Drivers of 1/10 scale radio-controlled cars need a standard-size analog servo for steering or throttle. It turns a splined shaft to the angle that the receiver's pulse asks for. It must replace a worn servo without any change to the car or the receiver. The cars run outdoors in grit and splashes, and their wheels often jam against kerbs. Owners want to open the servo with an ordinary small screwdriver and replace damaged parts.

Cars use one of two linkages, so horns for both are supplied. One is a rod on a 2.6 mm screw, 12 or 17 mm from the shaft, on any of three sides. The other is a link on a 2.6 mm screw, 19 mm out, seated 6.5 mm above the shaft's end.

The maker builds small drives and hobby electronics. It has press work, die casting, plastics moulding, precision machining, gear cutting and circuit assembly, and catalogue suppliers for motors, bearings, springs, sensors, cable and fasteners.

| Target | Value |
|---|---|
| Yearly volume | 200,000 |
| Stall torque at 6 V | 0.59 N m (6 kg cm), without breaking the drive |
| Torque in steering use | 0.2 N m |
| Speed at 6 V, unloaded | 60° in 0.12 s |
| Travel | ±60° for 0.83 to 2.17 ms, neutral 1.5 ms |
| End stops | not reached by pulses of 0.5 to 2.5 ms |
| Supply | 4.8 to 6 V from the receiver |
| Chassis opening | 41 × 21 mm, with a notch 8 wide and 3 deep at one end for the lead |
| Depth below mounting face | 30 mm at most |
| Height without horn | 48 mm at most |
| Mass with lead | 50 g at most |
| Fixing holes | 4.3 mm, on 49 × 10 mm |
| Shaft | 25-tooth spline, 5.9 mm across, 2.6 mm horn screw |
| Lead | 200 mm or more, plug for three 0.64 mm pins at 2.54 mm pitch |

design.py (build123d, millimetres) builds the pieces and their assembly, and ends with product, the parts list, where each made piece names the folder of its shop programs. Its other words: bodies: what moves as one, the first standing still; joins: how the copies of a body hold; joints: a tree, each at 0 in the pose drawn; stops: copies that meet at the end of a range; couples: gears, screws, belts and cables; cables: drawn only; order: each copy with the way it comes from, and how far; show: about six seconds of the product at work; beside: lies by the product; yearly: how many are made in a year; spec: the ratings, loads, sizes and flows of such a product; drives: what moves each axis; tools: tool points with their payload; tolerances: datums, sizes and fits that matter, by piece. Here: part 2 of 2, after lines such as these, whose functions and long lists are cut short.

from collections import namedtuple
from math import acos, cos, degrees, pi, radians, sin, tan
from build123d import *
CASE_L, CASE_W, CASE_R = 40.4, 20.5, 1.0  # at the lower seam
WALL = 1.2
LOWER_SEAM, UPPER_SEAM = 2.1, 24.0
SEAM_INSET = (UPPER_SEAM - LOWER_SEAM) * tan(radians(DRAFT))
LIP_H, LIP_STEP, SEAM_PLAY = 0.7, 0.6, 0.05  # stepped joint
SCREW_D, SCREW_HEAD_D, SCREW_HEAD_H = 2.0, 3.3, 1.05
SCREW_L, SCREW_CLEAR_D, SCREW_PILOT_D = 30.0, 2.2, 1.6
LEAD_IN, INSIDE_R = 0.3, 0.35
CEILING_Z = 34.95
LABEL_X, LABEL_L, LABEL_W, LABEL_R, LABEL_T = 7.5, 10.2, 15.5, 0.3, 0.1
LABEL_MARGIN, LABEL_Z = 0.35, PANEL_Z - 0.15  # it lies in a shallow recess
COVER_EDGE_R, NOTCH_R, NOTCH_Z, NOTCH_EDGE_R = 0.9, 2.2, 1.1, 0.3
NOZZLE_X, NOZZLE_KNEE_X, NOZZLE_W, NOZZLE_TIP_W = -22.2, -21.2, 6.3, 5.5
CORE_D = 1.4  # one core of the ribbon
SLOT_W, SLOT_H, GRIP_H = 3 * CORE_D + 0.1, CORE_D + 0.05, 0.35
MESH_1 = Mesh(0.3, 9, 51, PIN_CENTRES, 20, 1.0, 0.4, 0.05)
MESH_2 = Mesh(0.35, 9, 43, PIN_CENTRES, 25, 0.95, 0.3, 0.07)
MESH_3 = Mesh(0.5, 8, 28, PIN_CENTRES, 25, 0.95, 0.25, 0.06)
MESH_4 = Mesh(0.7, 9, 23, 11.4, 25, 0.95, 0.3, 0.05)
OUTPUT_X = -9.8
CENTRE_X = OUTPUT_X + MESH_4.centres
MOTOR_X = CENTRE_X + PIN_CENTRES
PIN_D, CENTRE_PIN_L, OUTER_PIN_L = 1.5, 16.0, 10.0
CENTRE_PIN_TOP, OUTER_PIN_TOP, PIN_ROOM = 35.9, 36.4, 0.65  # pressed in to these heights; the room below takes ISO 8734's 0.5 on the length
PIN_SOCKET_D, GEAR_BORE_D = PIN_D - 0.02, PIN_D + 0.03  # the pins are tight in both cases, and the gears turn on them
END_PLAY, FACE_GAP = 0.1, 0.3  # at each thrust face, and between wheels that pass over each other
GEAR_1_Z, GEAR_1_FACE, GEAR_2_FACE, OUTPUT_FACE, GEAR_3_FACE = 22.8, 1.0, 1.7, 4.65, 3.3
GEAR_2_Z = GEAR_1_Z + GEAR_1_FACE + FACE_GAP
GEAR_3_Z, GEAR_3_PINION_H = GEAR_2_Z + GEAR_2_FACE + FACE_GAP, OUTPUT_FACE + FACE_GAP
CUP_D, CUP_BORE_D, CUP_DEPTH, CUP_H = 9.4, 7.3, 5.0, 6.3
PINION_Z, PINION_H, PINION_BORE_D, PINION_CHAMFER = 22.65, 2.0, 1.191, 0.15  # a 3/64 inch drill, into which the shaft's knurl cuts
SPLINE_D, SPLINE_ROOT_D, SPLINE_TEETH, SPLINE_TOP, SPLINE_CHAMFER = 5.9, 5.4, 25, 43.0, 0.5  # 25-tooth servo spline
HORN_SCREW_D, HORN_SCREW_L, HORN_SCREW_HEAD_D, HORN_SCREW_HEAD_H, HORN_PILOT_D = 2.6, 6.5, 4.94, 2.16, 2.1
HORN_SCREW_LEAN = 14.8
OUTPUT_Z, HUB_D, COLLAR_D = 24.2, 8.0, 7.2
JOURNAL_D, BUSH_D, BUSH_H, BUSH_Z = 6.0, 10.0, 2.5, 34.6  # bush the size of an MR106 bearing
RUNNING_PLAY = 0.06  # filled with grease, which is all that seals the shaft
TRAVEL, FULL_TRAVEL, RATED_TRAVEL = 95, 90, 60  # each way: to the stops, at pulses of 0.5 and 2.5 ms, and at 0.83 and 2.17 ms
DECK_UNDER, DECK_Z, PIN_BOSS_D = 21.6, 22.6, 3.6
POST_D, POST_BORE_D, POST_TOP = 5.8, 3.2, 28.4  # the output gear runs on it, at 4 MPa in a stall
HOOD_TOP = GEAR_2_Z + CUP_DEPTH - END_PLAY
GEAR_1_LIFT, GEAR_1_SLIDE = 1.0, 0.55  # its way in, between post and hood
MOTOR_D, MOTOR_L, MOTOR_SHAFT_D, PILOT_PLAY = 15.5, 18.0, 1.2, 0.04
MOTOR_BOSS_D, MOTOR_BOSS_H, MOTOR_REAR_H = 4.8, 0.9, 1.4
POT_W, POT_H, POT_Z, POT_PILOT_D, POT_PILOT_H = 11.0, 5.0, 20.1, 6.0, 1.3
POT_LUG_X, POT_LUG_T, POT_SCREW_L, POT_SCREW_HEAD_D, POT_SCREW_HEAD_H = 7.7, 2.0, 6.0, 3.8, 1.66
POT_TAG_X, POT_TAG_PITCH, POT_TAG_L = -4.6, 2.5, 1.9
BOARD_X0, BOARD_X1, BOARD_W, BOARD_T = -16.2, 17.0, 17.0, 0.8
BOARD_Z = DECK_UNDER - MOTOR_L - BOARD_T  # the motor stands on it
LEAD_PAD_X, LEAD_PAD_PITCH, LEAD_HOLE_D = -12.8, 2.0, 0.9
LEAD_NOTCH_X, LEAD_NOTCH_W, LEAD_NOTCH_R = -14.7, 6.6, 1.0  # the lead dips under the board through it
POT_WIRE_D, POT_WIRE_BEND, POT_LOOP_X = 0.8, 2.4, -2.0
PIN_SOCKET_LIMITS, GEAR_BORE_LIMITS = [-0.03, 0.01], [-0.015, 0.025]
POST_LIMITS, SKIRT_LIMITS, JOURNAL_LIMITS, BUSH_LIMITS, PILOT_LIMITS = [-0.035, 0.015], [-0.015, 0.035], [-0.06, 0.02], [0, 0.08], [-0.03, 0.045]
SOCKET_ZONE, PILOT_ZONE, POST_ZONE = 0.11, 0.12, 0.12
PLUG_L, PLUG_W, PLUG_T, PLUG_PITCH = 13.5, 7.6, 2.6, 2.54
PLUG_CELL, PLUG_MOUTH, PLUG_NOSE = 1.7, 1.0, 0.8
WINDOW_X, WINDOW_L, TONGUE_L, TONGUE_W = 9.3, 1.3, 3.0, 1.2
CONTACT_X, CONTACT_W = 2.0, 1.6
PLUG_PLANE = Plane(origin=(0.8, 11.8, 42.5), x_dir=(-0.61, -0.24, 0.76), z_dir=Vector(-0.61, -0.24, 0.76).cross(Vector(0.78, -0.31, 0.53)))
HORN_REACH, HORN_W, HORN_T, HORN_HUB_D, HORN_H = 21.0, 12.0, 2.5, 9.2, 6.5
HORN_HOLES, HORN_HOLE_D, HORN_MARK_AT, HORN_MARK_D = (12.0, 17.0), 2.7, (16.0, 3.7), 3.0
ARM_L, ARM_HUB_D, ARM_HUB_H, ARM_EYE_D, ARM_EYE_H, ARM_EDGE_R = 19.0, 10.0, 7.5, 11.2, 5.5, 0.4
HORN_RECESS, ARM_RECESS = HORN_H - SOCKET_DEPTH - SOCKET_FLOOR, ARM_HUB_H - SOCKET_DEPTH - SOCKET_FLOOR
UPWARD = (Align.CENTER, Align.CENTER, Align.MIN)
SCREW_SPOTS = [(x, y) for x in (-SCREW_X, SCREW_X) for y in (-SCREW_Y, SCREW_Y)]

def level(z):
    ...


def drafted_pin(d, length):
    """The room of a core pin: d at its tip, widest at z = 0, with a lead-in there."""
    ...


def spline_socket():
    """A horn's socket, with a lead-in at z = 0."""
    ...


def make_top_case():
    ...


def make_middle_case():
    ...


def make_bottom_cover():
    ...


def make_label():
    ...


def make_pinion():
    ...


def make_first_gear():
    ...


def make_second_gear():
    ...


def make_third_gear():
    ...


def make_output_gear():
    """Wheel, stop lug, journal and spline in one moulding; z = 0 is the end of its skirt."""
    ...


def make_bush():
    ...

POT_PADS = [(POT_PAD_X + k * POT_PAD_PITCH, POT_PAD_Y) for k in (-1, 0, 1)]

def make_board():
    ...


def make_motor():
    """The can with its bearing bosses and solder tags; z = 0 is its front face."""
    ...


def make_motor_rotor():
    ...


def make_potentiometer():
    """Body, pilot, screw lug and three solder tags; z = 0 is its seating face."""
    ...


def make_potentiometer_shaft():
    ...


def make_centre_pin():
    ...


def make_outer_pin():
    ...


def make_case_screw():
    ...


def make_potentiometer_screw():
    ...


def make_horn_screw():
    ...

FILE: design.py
def make_plug():
    """The wires enter at x = 0; the latch tongues lie on the -z face."""
    cells = [k * PLUG_PITCH for k in (-1, 0, 1)]
    skin = (PLUG_T - PLUG_CELL) / 2
    with BuildPart() as plug:
        Box(PLUG_L, PLUG_W, PLUG_T, align=(Align.MIN, Align.CENTER, Align.CENTER))
        chamfer(plug.edges().filter_by(Axis.X).group_by(Axis.Z)[-1], 0.4)  # polarising bevels
        with Locations(*[(0, y) for y in cells]):
            Box(PLUG_L - PLUG_NOSE, PLUG_CELL, PLUG_CELL, align=(Align.MIN, Align.CENTER, Align.CENTER), mode=Mode.SUBTRACT)
            Box(2 * PLUG_L, PLUG_MOUTH, PLUG_MOUTH, mode=Mode.SUBTRACT)
        with BuildSketch(Plane.YZ.offset(PLUG_L)):
            with GridLocations(PLUG_PITCH, 0, 3, 1):
                Rectangle(PLUG_CELL + 0.2, PLUG_CELL + 0.2)
        extrude(amount=-0.5, taper=40, mode=Mode.SUBTRACT)
        with BuildSketch(level(-PLUG_T / 2)):
            with Locations((WINDOW_X + WINDOW_L / 2, 0)):
                Rectangle(WINDOW_L + TONGUE_L, 2 * PLUG_PITCH + PLUG_CELL + 0.2, align=(Align.MAX, Align.CENTER))
            with Locations(*[(WINDOW_X - WINDOW_L / 2, y) for y in cells]):
                Rectangle(TONGUE_L, TONGUE_W, align=(Align.MAX, Align.CENTER), mode=Mode.SUBTRACT)
        extrude(amount=skin + 0.1, mode=Mode.SUBTRACT)
        with Locations((WINDOW_X + WINDOW_L / 2, 0, -PLUG_T / 2)):  # the tongues lie in a shallow trough
            Box(WINDOW_L + TONGUE_L, PLUG_W, skin / 2, align=(Align.MAX, Align.CENTER, Align.MIN), mode=Mode.SUBTRACT)
        with Locations(*[(WINDOW_X - WINDOW_L / 2, y, skin - PLUG_T / 2) for y in cells]):
            Box(0.8, TONGUE_W, 0.4, align=(Align.MAX, Align.CENTER, Align.MIN))
    return plug.part


def make_plug_contact():
    """Crimp barrel, neck and socket box; the latch tongue drops behind the box."""
    box_x = WINDOW_X - WINDOW_L / 2 + END_PLAY
    with BuildPart() as contact:
        with Locations((box_x, 0)):
            Box(PLUG_L - PLUG_NOSE - box_x, CONTACT_W, CONTACT_W, align=(Align.MIN, Align.CENTER, Align.CENTER))
            Box(2 * PLUG_L, 0.7, 0.7, mode=Mode.SUBTRACT)
        with Locations((CONTACT_X, 0, PLUG_CELL / 2)):
            Box(PLUG_L - PLUG_NOSE - CONTACT_X, 1.2, 0.25, align=(Align.MIN, Align.CENTER, Align.MAX))
        with BuildSketch(Plane.YZ.offset(CONTACT_X)):
            Circle(CONTACT_W / 2)
            Circle(CONTACT_W / 2 - 0.2, mode=Mode.SUBTRACT)
        extrude(amount=3)
    return contact.part


def make_t_horn():
    """Three arms; the flat outer face lies on z = 0 and the spline socket opens upward."""
    with BuildPart() as horn:
        with BuildSketch():
            SlotOverall(2 * HORN_REACH, HORN_W)
            SlotCenterPoint((0, (HORN_REACH - HORN_W / 2) / 2), (0, 0), HORN_W)
            for r in HORN_HOLES:
                with PolarLocations(r, 3, 0, 270):
                    Circle(HORN_HOLE_D / 2, mode=Mode.SUBTRACT)
            Circle(HORN_HOLE_D / 2, mode=Mode.SUBTRACT)
        extrude(amount=HORN_T)
        fillet(horn.faces().sort_by(Axis.Z)[0].outer_wire().edges(), 0.4)
        with Locations((0, 0, HORN_T)):
            Cone(HORN_HUB_D / 2 + 0.1, HORN_HUB_D / 2, HORN_H - HORN_T, align=UPWARD)
        with Locations(Location((0, 0, HORN_H), (180, 0, 0))):
            add(spline_socket(), mode=Mode.SUBTRACT)
        add(drafted_pin(SPLINE_D, HORN_RECESS), mode=Mode.SUBTRACT)
        with BuildSketch(level(HORN_T)):  # ejector pads
            with PolarLocations(HORN_MARK_AT[0], 3, 0, 270):
                with GridLocations(0, 2 * HORN_MARK_AT[1], 1, 2):
                    Circle(HORN_MARK_D / 2)
        extrude(amount=-0.1, mode=Mode.SUBTRACT)
    return horn.part


def make_offset_arm():
    """The spline hub stands on one side of the web and the link eye on the other."""
    with BuildPart() as arm:
        with BuildSketch():
            with BuildLine():
                CenterArc((0, 0), ARM_HUB_D / 2, 90, 180)
                CenterArc((ARM_L, 0), ARM_EYE_D / 2, -90, 180)
                for side in (-1, 1):
                    Line((0, side * ARM_HUB_D / 2), (ARM_L, side * ARM_EYE_D / 2))
            make_face()
        extrude(amount=HORN_T)
        with Locations((0, 0, HORN_T)):
            Cone(ARM_HUB_D / 2 - 0.05, ARM_HUB_D / 2 - 0.15, ARM_HUB_H - HORN_T, align=UPWARD)
        fillet(arm.edges().group_by(Axis.Z)[-1], ARM_EDGE_R)
        with Locations((ARM_L, 0, HORN_T - ARM_EYE_H)):
            Cone(ARM_EYE_D / 2 - 0.15, ARM_EYE_D / 2 - 0.05, ARM_EYE_H - HORN_T, align=UPWARD)
            fillet(arm.edges().group_by(Axis.Z)[0], ARM_EDGE_R)
            with BuildPart(mode=Mode.SUBTRACT):  # cored round the link's boss
                with Locations((ARM_L, 0, HORN_T - ARM_EYE_H)):
                    Cone(ARM_EYE_D / 2 - 1.5, ARM_EYE_D / 2 - 1.6, ARM_EYE_H - HORN_T, align=UPWARD)
                    Cone(HORN_HOLE_D - 0.1, HORN_HOLE_D, ARM_EYE_H - HORN_T, align=UPWARD, mode=Mode.SUBTRACT)
            add(drafted_pin(HORN_HOLE_D - 0.1, ARM_EYE_H), mode=Mode.SUBTRACT)
        with Locations(Location((0, 0, ARM_HUB_H), (180, 0, 0))):
            add(spline_socket(), mode=Mode.SUBTRACT)
        Cylinder(HORN_HOLE_D / 2, ARM_HUB_H, align=UPWARD, mode=Mode.SUBTRACT)
        add(drafted_pin(SPLINE_D, ARM_RECESS), mode=Mode.SUBTRACT)
    return arm.part


# ---- The lead: the red core's way from the board, twice round the case, to the plug; with each point, the way across to the black core.
DOWN, UP, NEAR = (0, 0, -1), (0, 0, 1), (0, -1, 0)
LEAD_Z = LOWER_SEAM + SLOT_H / 2
LEAD_WAY = [
    ((-CASE_L / 2, 0, LEAD_Z), NEAR), ((NOZZLE_X, 0, LEAD_Z), NEAR),
    ((-24.1, -1.1, 3.2), (-0.5, -0.7, -0.5)), ((-24.4, -4.1, 4.7), (-0.5, -0.2, -0.8)), ((-22.9, -7.7, 6.4), (-0.2, -0.1, -1)),
    ((-20.4, -10.7, 7.3), DOWN), ((-15, -11.3, 7.5), DOWN), ((-7, -11, 8.3), DOWN), ((2, -11, 9.9), DOWN), ((10, -11, 11.5), DOWN), ((16, -11.3, 13.2), DOWN),
    ((20.4, -10.5, 14.4), DOWN), ((22.4, -6.5, 14.6), DOWN), ((22.6, 0, 14), DOWN), ((22.9, 6.5, 12.8), DOWN),
    ((20.7, 10.9, 12.0), DOWN), ((16, 11.3, 13.4), DOWN), ((7, 11, 14.2), DOWN), ((-4, 11, 14.4), DOWN), ((-15, 11.3, 14.1), DOWN),
    ((-20.2, 10.6, 13.3), DOWN), ((-21.4, 6, 13.7), DOWN), ((-21.4, 0, 14), DOWN), ((-21.5, -6, 13.9), DOWN),
    ((-20.4, -10.8, 13.3), DOWN), ((-16.5, -12.2, 12.6), (0, 0.6, -0.8)), ((-11, -12.6, 12.6), (0, 1, 0)), ((-4, -12.7, 12.2), (0, 0.4, 0.9)),
    ((3, -12.5, 11.3), UP), ((10, -12.5, 10.5), UP), ((16, -12.6, 9.7), UP),
    ((20.3, -10.8, 9.5), UP), ((21.1, -6, 10.3), UP), ((21, 0, 11.8), UP), ((21.1, 6, 14), UP), ((20.6, 10.8, 16.6), (0.3, 0, 1)),
    ((18, 13.2, 18.4), (0.5, 0.1, 0.9)), ((14.2, 14.6, 21.6), (0.7, 0, 0.7)), ((9.7, 15, 26.7), (0.8, -0.1, 0.5)), ((7.4, 14.7, 31.7), (0.9, -0.2, 0.4)), ((5.5, 13.7, 36.6), (0.8, -0.3, 0.5)),
]


def lead_core(side):
    """One core of the ribbon: 1 black, 0 red, -1 white. Its tinned end lies on a long pad; from there it rises to the slot in two arcs of R4.5."""
    out = Vector(-1, 0, 0)
    pad = Vector(LEAD_PAD_X, -side * LEAD_PAD_PITCH, BOARD_Z - CORE_D / 2 - SEAM_PLAY)
    notch = Vector(LEAD_NOTCH_X - 2 * END_PLAY, pad.Y, pad.Z)
    wall = Vector(WALL - CASE_L / 2, -side * CORE_D, LEAD_Z)
    chord = (wall - notch).normalized()
    inside = [(pad, out), (notch, out), ((notch + wall) / 2, chord * 2 * chord.dot(out) - out), (wall, out)]
    points = [wall, *[Vector(at) + Vector(across).normalized() * side * CORE_D for at, across in LEAD_WAY]]
    points += [PLUG_PLANE.from_local_coords((x, side * PLUG_PITCH, 0)) for x in (0, CONTACT_X)]
    steps = [(b - a).normalized() for a, b in zip(points, points[1:])]
    ways = [*[(a + b).normalized() for a, b in zip(steps, steps[1:])], steps[-1]]
    return [["case", list(p), list(w)] for p, w in (*inside, *zip(points[1:], ways))]


def potentiometer_wire(k):
    """From a solder tag to its hole in the board, in a loop that lets board and motor be drawn out together."""
    bend, down, out = POT_WIRE_BEND, Vector(DOWN), Vector(1, 0, 0)
    tag = Vector(OUTPUT_X + POT_TAG_X, (1 - k) * POT_TAG_PITCH, POT_Z - POT_H - POT_TAG_L)
    pad = Vector(POT_PADS[k][0], -POT_PADS[k][1], BOARD_Z + BOARD_T)
    turn = Vector(POT_LOOP_X, tag.Y, (tag.Z + pad.Z) / 2)
    back = Vector(pad.X - turn.X, pad.Y - turn.Y, 0).normalized()
    way = [(tag, down), (tag + (down + out) * bend, out), (turn - (down + out) * bend, out), (turn, down),
           (turn + (down + back) * bend, back), (pad - (down + back) * bend, back), (pad, down)]
    return [["case", list(p), list(w)] for p, w in way]


def lying(at, along, tilt, roll=0):
    return Pos(at) * Rot(0, 0, along) * Rot(0, tilt, 0) * Rot(roll, 0, 0)


if __name__ == "__main__":
    case_screw, plug_contact = make_case_screw(), make_plug_contact()
    assembly = Compound(children=[
        Location((0, 0, 0)) * make_middle_case(),  # Middle case-1
        Location((0, 0, 0)) * make_top_case(),  # Top case-1
        Location((0, 0, 0)) * make_bottom_cover(),  # Bottom cover-1
        *[Location((x, y, NOTCH_Z), (180, 0, 0)) * case_screw for x, y in SCREW_SPOTS],  # Case screw
        Location((LABEL_X, 0, LABEL_Z)) * make_label(),  # Label-1
        Location((MOTOR_X, 0, DECK_UNDER)) * make_motor(),  # Motor-1
        Location((MOTOR_X, 0, DECK_UNDER)) * make_motor_rotor(),  # Motor rotor-1
        Location((MOTOR_X, 0, PINION_Z)) * make_pinion(),  # Pinion-1
        Location((CENTRE_X, 0, CENTRE_PIN_TOP - CENTRE_PIN_L)) * make_centre_pin(),  # Centre pin-1
        Location((MOTOR_X, 0, OUTER_PIN_TOP - OUTER_PIN_L)) * make_outer_pin(),  # Outer pin-1
        Location((CENTRE_X, 0, GEAR_1_Z)) * make_first_gear(),  # First gear-1
        Location((MOTOR_X, 0, GEAR_2_Z)) * make_second_gear(),  # Second gear-1
        Location((CENTRE_X, 0, GEAR_3_Z)) * make_third_gear(),  # Third gear-1
        Location((OUTPUT_X, 0, OUTPUT_Z)) * make_output_gear(),  # Output gear-1
        Location((OUTPUT_X, 0, BUSH_Z)) * make_bush(),  # Bush-1
        Location((OUTPUT_X, 0, POT_Z)) * make_potentiometer(),  # Potentiometer-1
        Location((OUTPUT_X, 0, POT_Z)) * make_potentiometer_shaft(),  # Potentiometer shaft-1
        Location((OUTPUT_X + POT_LUG_X, 0, POT_Z - POT_H), (180, 0, 0)) * make_potentiometer_screw(),  # Potentiometer screw-1
        Location((0, 0, BOARD_Z + BOARD_T), (180, 0, 0)) * make_board(),  # Board-1
        PLUG_PLANE.location * make_plug(),  # Plug-1
        *[PLUG_PLANE.location * Pos(0, k * PLUG_PITCH, 0) * plug_contact for k in (-1, 0, 1)],  # Plug contact
        lying((15.1, -44.5, 0), 56.5, 0) * make_t_horn(),  # T horn-1
        lying((34, -49, ARM_HUB_D / 2), 240, -degrees((ARM_EYE_D - ARM_HUB_D) / 2 / ARM_L), -90) * make_offset_arm(),  # Offset arm-1
        lying((32.5, -40, HORN_SCREW_HEAD_D / 2 * cos(radians(HORN_SCREW_LEAN))), 148, 90 - HORN_SCREW_LEAN) * make_horn_screw(),  # Horn screw-1
    ])

MOTOR = "brushed DC motor 15.5 x 18, nylon end cap, earth tag, shaft 1.2 knurled to 1.28, 6 V, 20500 rpm, 3.9 mN m and 1.5 A at stall"
POTENTIOMETER = "servo potentiometer 5k linear, 11 mm, 220 degrees, flatted shaft 3 x 1.6"
PLUG = "power and signal plug of the lead, JR type, 3 crimp sockets at 2.54 mm, 6 V 3 A"
Z = [0, 0, 1]
ON_SEAM = [0, CASE_W / 2 - SEAM_INSET - LIP_STEP / 2, UPPER_SEAM]


def hinge(name, x, z, **more):
    return {"name": name, "type": "hinge", "on": "case", "moves": name, "at": [x, 0, z], "axis": Z, **more}


def gear_couple(follows, drive, mesh, pinion, wheel):
    return {"follows": follows, "drive": drive, "ratio": -mesh.wheel / mesh.pinion, "between": [pinion, wheel]}


def seat(x, z, d, limits, **more):
    return {"at": [x, 0, z], "d": d, "size": limits, **more}


def from_above(*copies, travel=25):
    return {"put": list(copies), "from": Z, "travel": travel}


def from_below(*copies, travel=30):
    return {"put": list(copies), "from": [0, 0, -1], "travel": travel}


product = {
    "name": "Analog servo",
    "yearly": 200000,
    "pieces": {
        "Middle case": {"folder": "middle_case", "material": "ABS", "finish": "black plastic"},
        "Top case": {"folder": "top_case", "material": "ABS", "finish": "black plastic"},
        "Bottom cover": {"folder": "bottom_cover", "material": "ABS", "finish": "black plastic"},
        "Label": {"folder": "label", "material": "PET", "finish": "#e8321e plastic"},
        "Pinion": {"folder": "pinion", "material": "brass C360", "finish": "brass"},
        # At stall the meshes carry 3, 12, 41 and 80 N. With the play taken up, the roots of the last three see 50 to 55 MPa, or 75 to 85 with the notch,
        # and a third of that in use. Moist PA6-GF30 breaks at about 105 MPa; unfilled PA6 yields at 45.
        "First gear": {"folder": "first_gear", "material": "PA6-GF30", "finish": "white plastic"},
        "Second gear": {"folder": "second_gear", "material": "PA6-GF30", "finish": "white plastic"},
        "Third gear": {"folder": "third_gear", "material": "PA6-GF30", "finish": "white plastic"},
        "Output gear": {"folder": "output_gear", "material": "PA6-GF30", "finish": "white plastic"},
        "Bush": {"folder": "bush", "material": "acetal (POM)", "finish": "white plastic"},
        "Board": {"folder": "board", "material": "FR4", "finish": "green plastic"},
        "T horn": {"folder": "t_horn", "material": "PA6", "finish": "black plastic"},
        "Offset arm": {"folder": "offset_arm", "material": "PA6", "finish": "black plastic"},
        "Motor": {"bought": MOTOR, "material": "steel", "finish": "zinc steel", "grams": 12},
        "Motor rotor": {"bought": MOTOR, "material": "steel", "finish": "steel", "grams": 5},
        "Potentiometer": {"bought": POTENTIOMETER, "material": "PBT-GF30", "finish": "black plastic", "grams": 1.5},
        "Potentiometer shaft": {"bought": POTENTIOMETER, "material": "PBT-GF30", "finish": "black plastic", "grams": 0.2},
        "Centre pin": {"bought": "hardened dowel pin 1.5 m6 x 16, steel, ISO 8734", "material": "bearing steel 100Cr6", "finish": "steel"},
        "Outer pin": {"bought": "hardened dowel pin 1.5 m6 x 10, steel, ISO 8734", "material": "bearing steel 100Cr6", "finish": "steel"},
        "Case screw": {"bought": "tapping screw for plastics 2 x 30, small pan head 3.3, cross recess PH0", "material": "steel", "finish": "blackened steel",
                       "threads": [{"male": True, "d": SCREW_D, "pitch": -0.65, "from": [0, 0, 8 - SCREW_L], "to": [0, 0, -SCREW_L]}]},
        "Potentiometer screw": {"bought": "TAPPING 2x6"},
        "Horn screw": {"bought": "TAPPING 2.6x6.5", "finish": "blackened steel"},
        "Plug": {"bought": PLUG, "material": "PA6", "finish": "black plastic", "grams": 0.2},
        "Plug contact": {"bought": PLUG, "material": "phosphor bronze", "finish": "nickel", "grams": 0.07},
    },
    "tolerances": {
        "Middle case": {"datums": [ON_SEAM, [CENTRE_X + PIN_SOCKET_D / 2, 0, DECK_UNDER], [MOTOR_X + (MOTOR_BOSS_D + PILOT_PLAY) / 2, 0, DECK_Z - LEAD_IN]],
                        "features": [seat(CENTRE_X, DECK_UNDER, PIN_SOCKET_D, PIN_SOCKET_LIMITS, position=SOCKET_ZONE),
                                     seat(MOTOR_X, HOOD_TOP - 1, PIN_SOCKET_D, PIN_SOCKET_LIMITS, position=SOCKET_ZONE),
                                     seat(MOTOR_X, DECK_Z - LEAD_IN, MOTOR_BOSS_D + PILOT_PLAY, PILOT_LIMITS, position=PILOT_ZONE),
                                     seat(OUTPUT_X, POST_TOP - 1, POST_D, POST_LIMITS, position=POST_ZONE)]},
        "Top case": {"datums": [ON_SEAM, *[[x + PIN_SOCKET_D / 2, 0, CEILING_Z] for x in (CENTRE_X, MOTOR_X)]],
                     "features": [seat(x, CEILING_Z, PIN_SOCKET_D, PIN_SOCKET_LIMITS, position=SOCKET_ZONE) for x in (CENTRE_X, MOTOR_X)]},
        **{gear: {"features": [seat(0, z + 1, GEAR_BORE_D, GEAR_BORE_LIMITS)]} for gear, z in (("First gear", 0), ("Second gear", CUP_DEPTH), ("Third gear", 0))},
        "Output gear": {"features": [seat(0, POST_TOP - 1 - OUTPUT_Z, POST_D + RUNNING_PLAY, SKIRT_LIMITS), seat(0, BUSH_Z + 1 - OUTPUT_Z, JOURNAL_D, JOURNAL_LIMITS)]},
        "Bush": {"features": [seat(0, 1, JOURNAL_D + RUNNING_PLAY, BUSH_LIMITS)]},
    },
    "bodies": {
        "case": ["Middle case-1"],
        "output": ["Output gear-1", "Potentiometer shaft-1"],
        "third gear": ["Third gear-1"],
        "second gear": ["Second gear-1"],
        "first gear": ["First gear-1"],
        "rotor": ["Motor rotor-1", "Pinion-1"],
    },
    "joins": [
        ["Pinion-1", "Motor rotor-1", "press"],
        ["Bush-1", "Top case-1", "press"],
        ["Output gear-1", "Potentiometer shaft-1", "press"],
        *[[pin, case, "press"] for pin in ("Centre pin-1", "Outer pin-1") for case in ("Middle case-1", "Top case-1")],
        ["Motor-1", "Middle case-1", "press"],
        ["Motor-1", "Board-1", "solder"],
        ["Label-1", "Top case-1", "glue"],
    ],
    "joints": [
        hinge("output", OUTPUT_X, BUSH_Z, range=[-TRAVEL, TRAVEL]),
        hinge("third gear", CENTRE_X, GEAR_3_Z),
        hinge("second gear", MOTOR_X, GEAR_2_Z),
        hinge("first gear", CENTRE_X, GEAR_1_Z),
        hinge("rotor", MOTOR_X, PINION_Z),
    ],
    "stops": [{"joint": "output", "at": end, "between": ["Output gear-1", "Top case-1"]} for end in (-TRAVEL, TRAVEL)],
    "couples": [
        gear_couple("third gear", "output", MESH_4, "Third gear-1", "Output gear-1"),
        gear_couple("second gear", "third gear", MESH_3, "Second gear-1", "Third gear-1"),
        gear_couple("first gear", "second gear", MESH_2, "First gear-1", "Second gear-1"),
        gear_couple("rotor", "first gear", MESH_1, "Pinion-1", "First gear-1"),
    ],
    # 3.9 mN m x 0.96 (lead and bridge) x 242 x 0.65 (gears) = 0.59 N m at stall, a third of it in use; 20500 rpm / 242 = 60 degrees in 0.12 s
    "drives": [{"joint": "output", "by": ["Motor-1", "Motor rotor-1"], "rated": 0.2, "peak": 0.59, "speed": 500, "brake": False}],
    "tools": [{"on": "Output gear-1", "at": [OUTPUT_X, 0, SPLINE_TOP], "payload_kg": 3}],

    # Supply: one rail, 4.8 to 6 V and 1.5 A from the receiver, by the red and black cores (26 AWG, 2.2 A) to J1.
    # Command: pulses by the white core to J1.3 and the servo chip U1; at 90 degrees a ms, even 0.5 and 2.5 ms end 5 degrees short of the stops.
    # Motor M1: the bridge Q1 to Q4 (4 A); its tags are soldered into the board, the can's to ground.
    # Sensor RV1: the potentiometer, on U1's regulator, by three wires.
    # There is no brake, fan or stop button: without pulses the bridge stays off.
    "cables": [
        *[{"d": CORE_D, "finish": finish, "through": lead_core(side)} for side, finish in ((1, "black plastic"), (0, "#e02a30 plastic"), (-1, "white plastic"))],
        *[{"d": POT_WIRE_D, "finish": finish, "through": potentiometer_wire(k)} for k, finish in enumerate(("#e02a30 plastic", "#2a50c0 plastic", "#6b3f22 plastic"))],
    ],
    "order": [
        # Upside down. The motor is soldered to the board first, and the two go in as one.
        {"put": ["Middle case-1"]},
        from_below("Potentiometer-1", "Potentiometer shaft-1"),
        from_below("Potentiometer screw-1"),
        {"group": "drive", "steps": [{"put": ["Motor-1", "Motor rotor-1"]}, from_above("Pinion-1", travel=8), from_below("Board-1", travel=10)]},
        from_below("@drive"),
        # Upright. The pins then hold the top case on.
        {"put": ["First gear-1"], "path": [[0, 0, GEAR_1_LIFT], [-GEAR_1_SLIDE, 0, 0], [0, 0, 15]]},
        from_above("Centre pin-1", "Outer pin-1"),
        from_above("Second gear-1"),
        from_above("Output gear-1"),
        from_above("Third gear-1"),
        {"group": "top", "steps": [{"put": ["Top case-1"]}, from_below("Bush-1", travel=15)]},
        from_above("@top"),
        from_above("Label-1", travel=10),
        # Upside down again.
        from_below("Bottom cover-1", travel=10),
        from_below(*[f"Case screw-{k}" for k in (1, 2, 3, 4)], travel=35),
        from_above("Plug-1", "Plug contact-1", "Plug contact-2", "Plug contact-3"),
        from_above("Horn screw-1"),
        from_above("T horn-1", "Offset arm-1"),
    ],
    "show": [
        {"move": {"output": RATED_TRAVEL}, "seconds": 1},
        {"move": {"output": -RATED_TRAVEL}, "seconds": 1.5},
        {"move": {"output": FULL_TRAVEL}, "seconds": 1.3},
        {"move": {"output": -FULL_TRAVEL}, "seconds": 1.4},
        {"move": {"output": 0}, "seconds": 0.8},
    ],
    "beside": ["T horn-1", "Offset arm-1", "Horn screw-1"],
    "spec": {"grams": 43, "volts": 6, "watts": 9, "loads": [{"joint": "output", "newton_metres": 0.59}]},
}
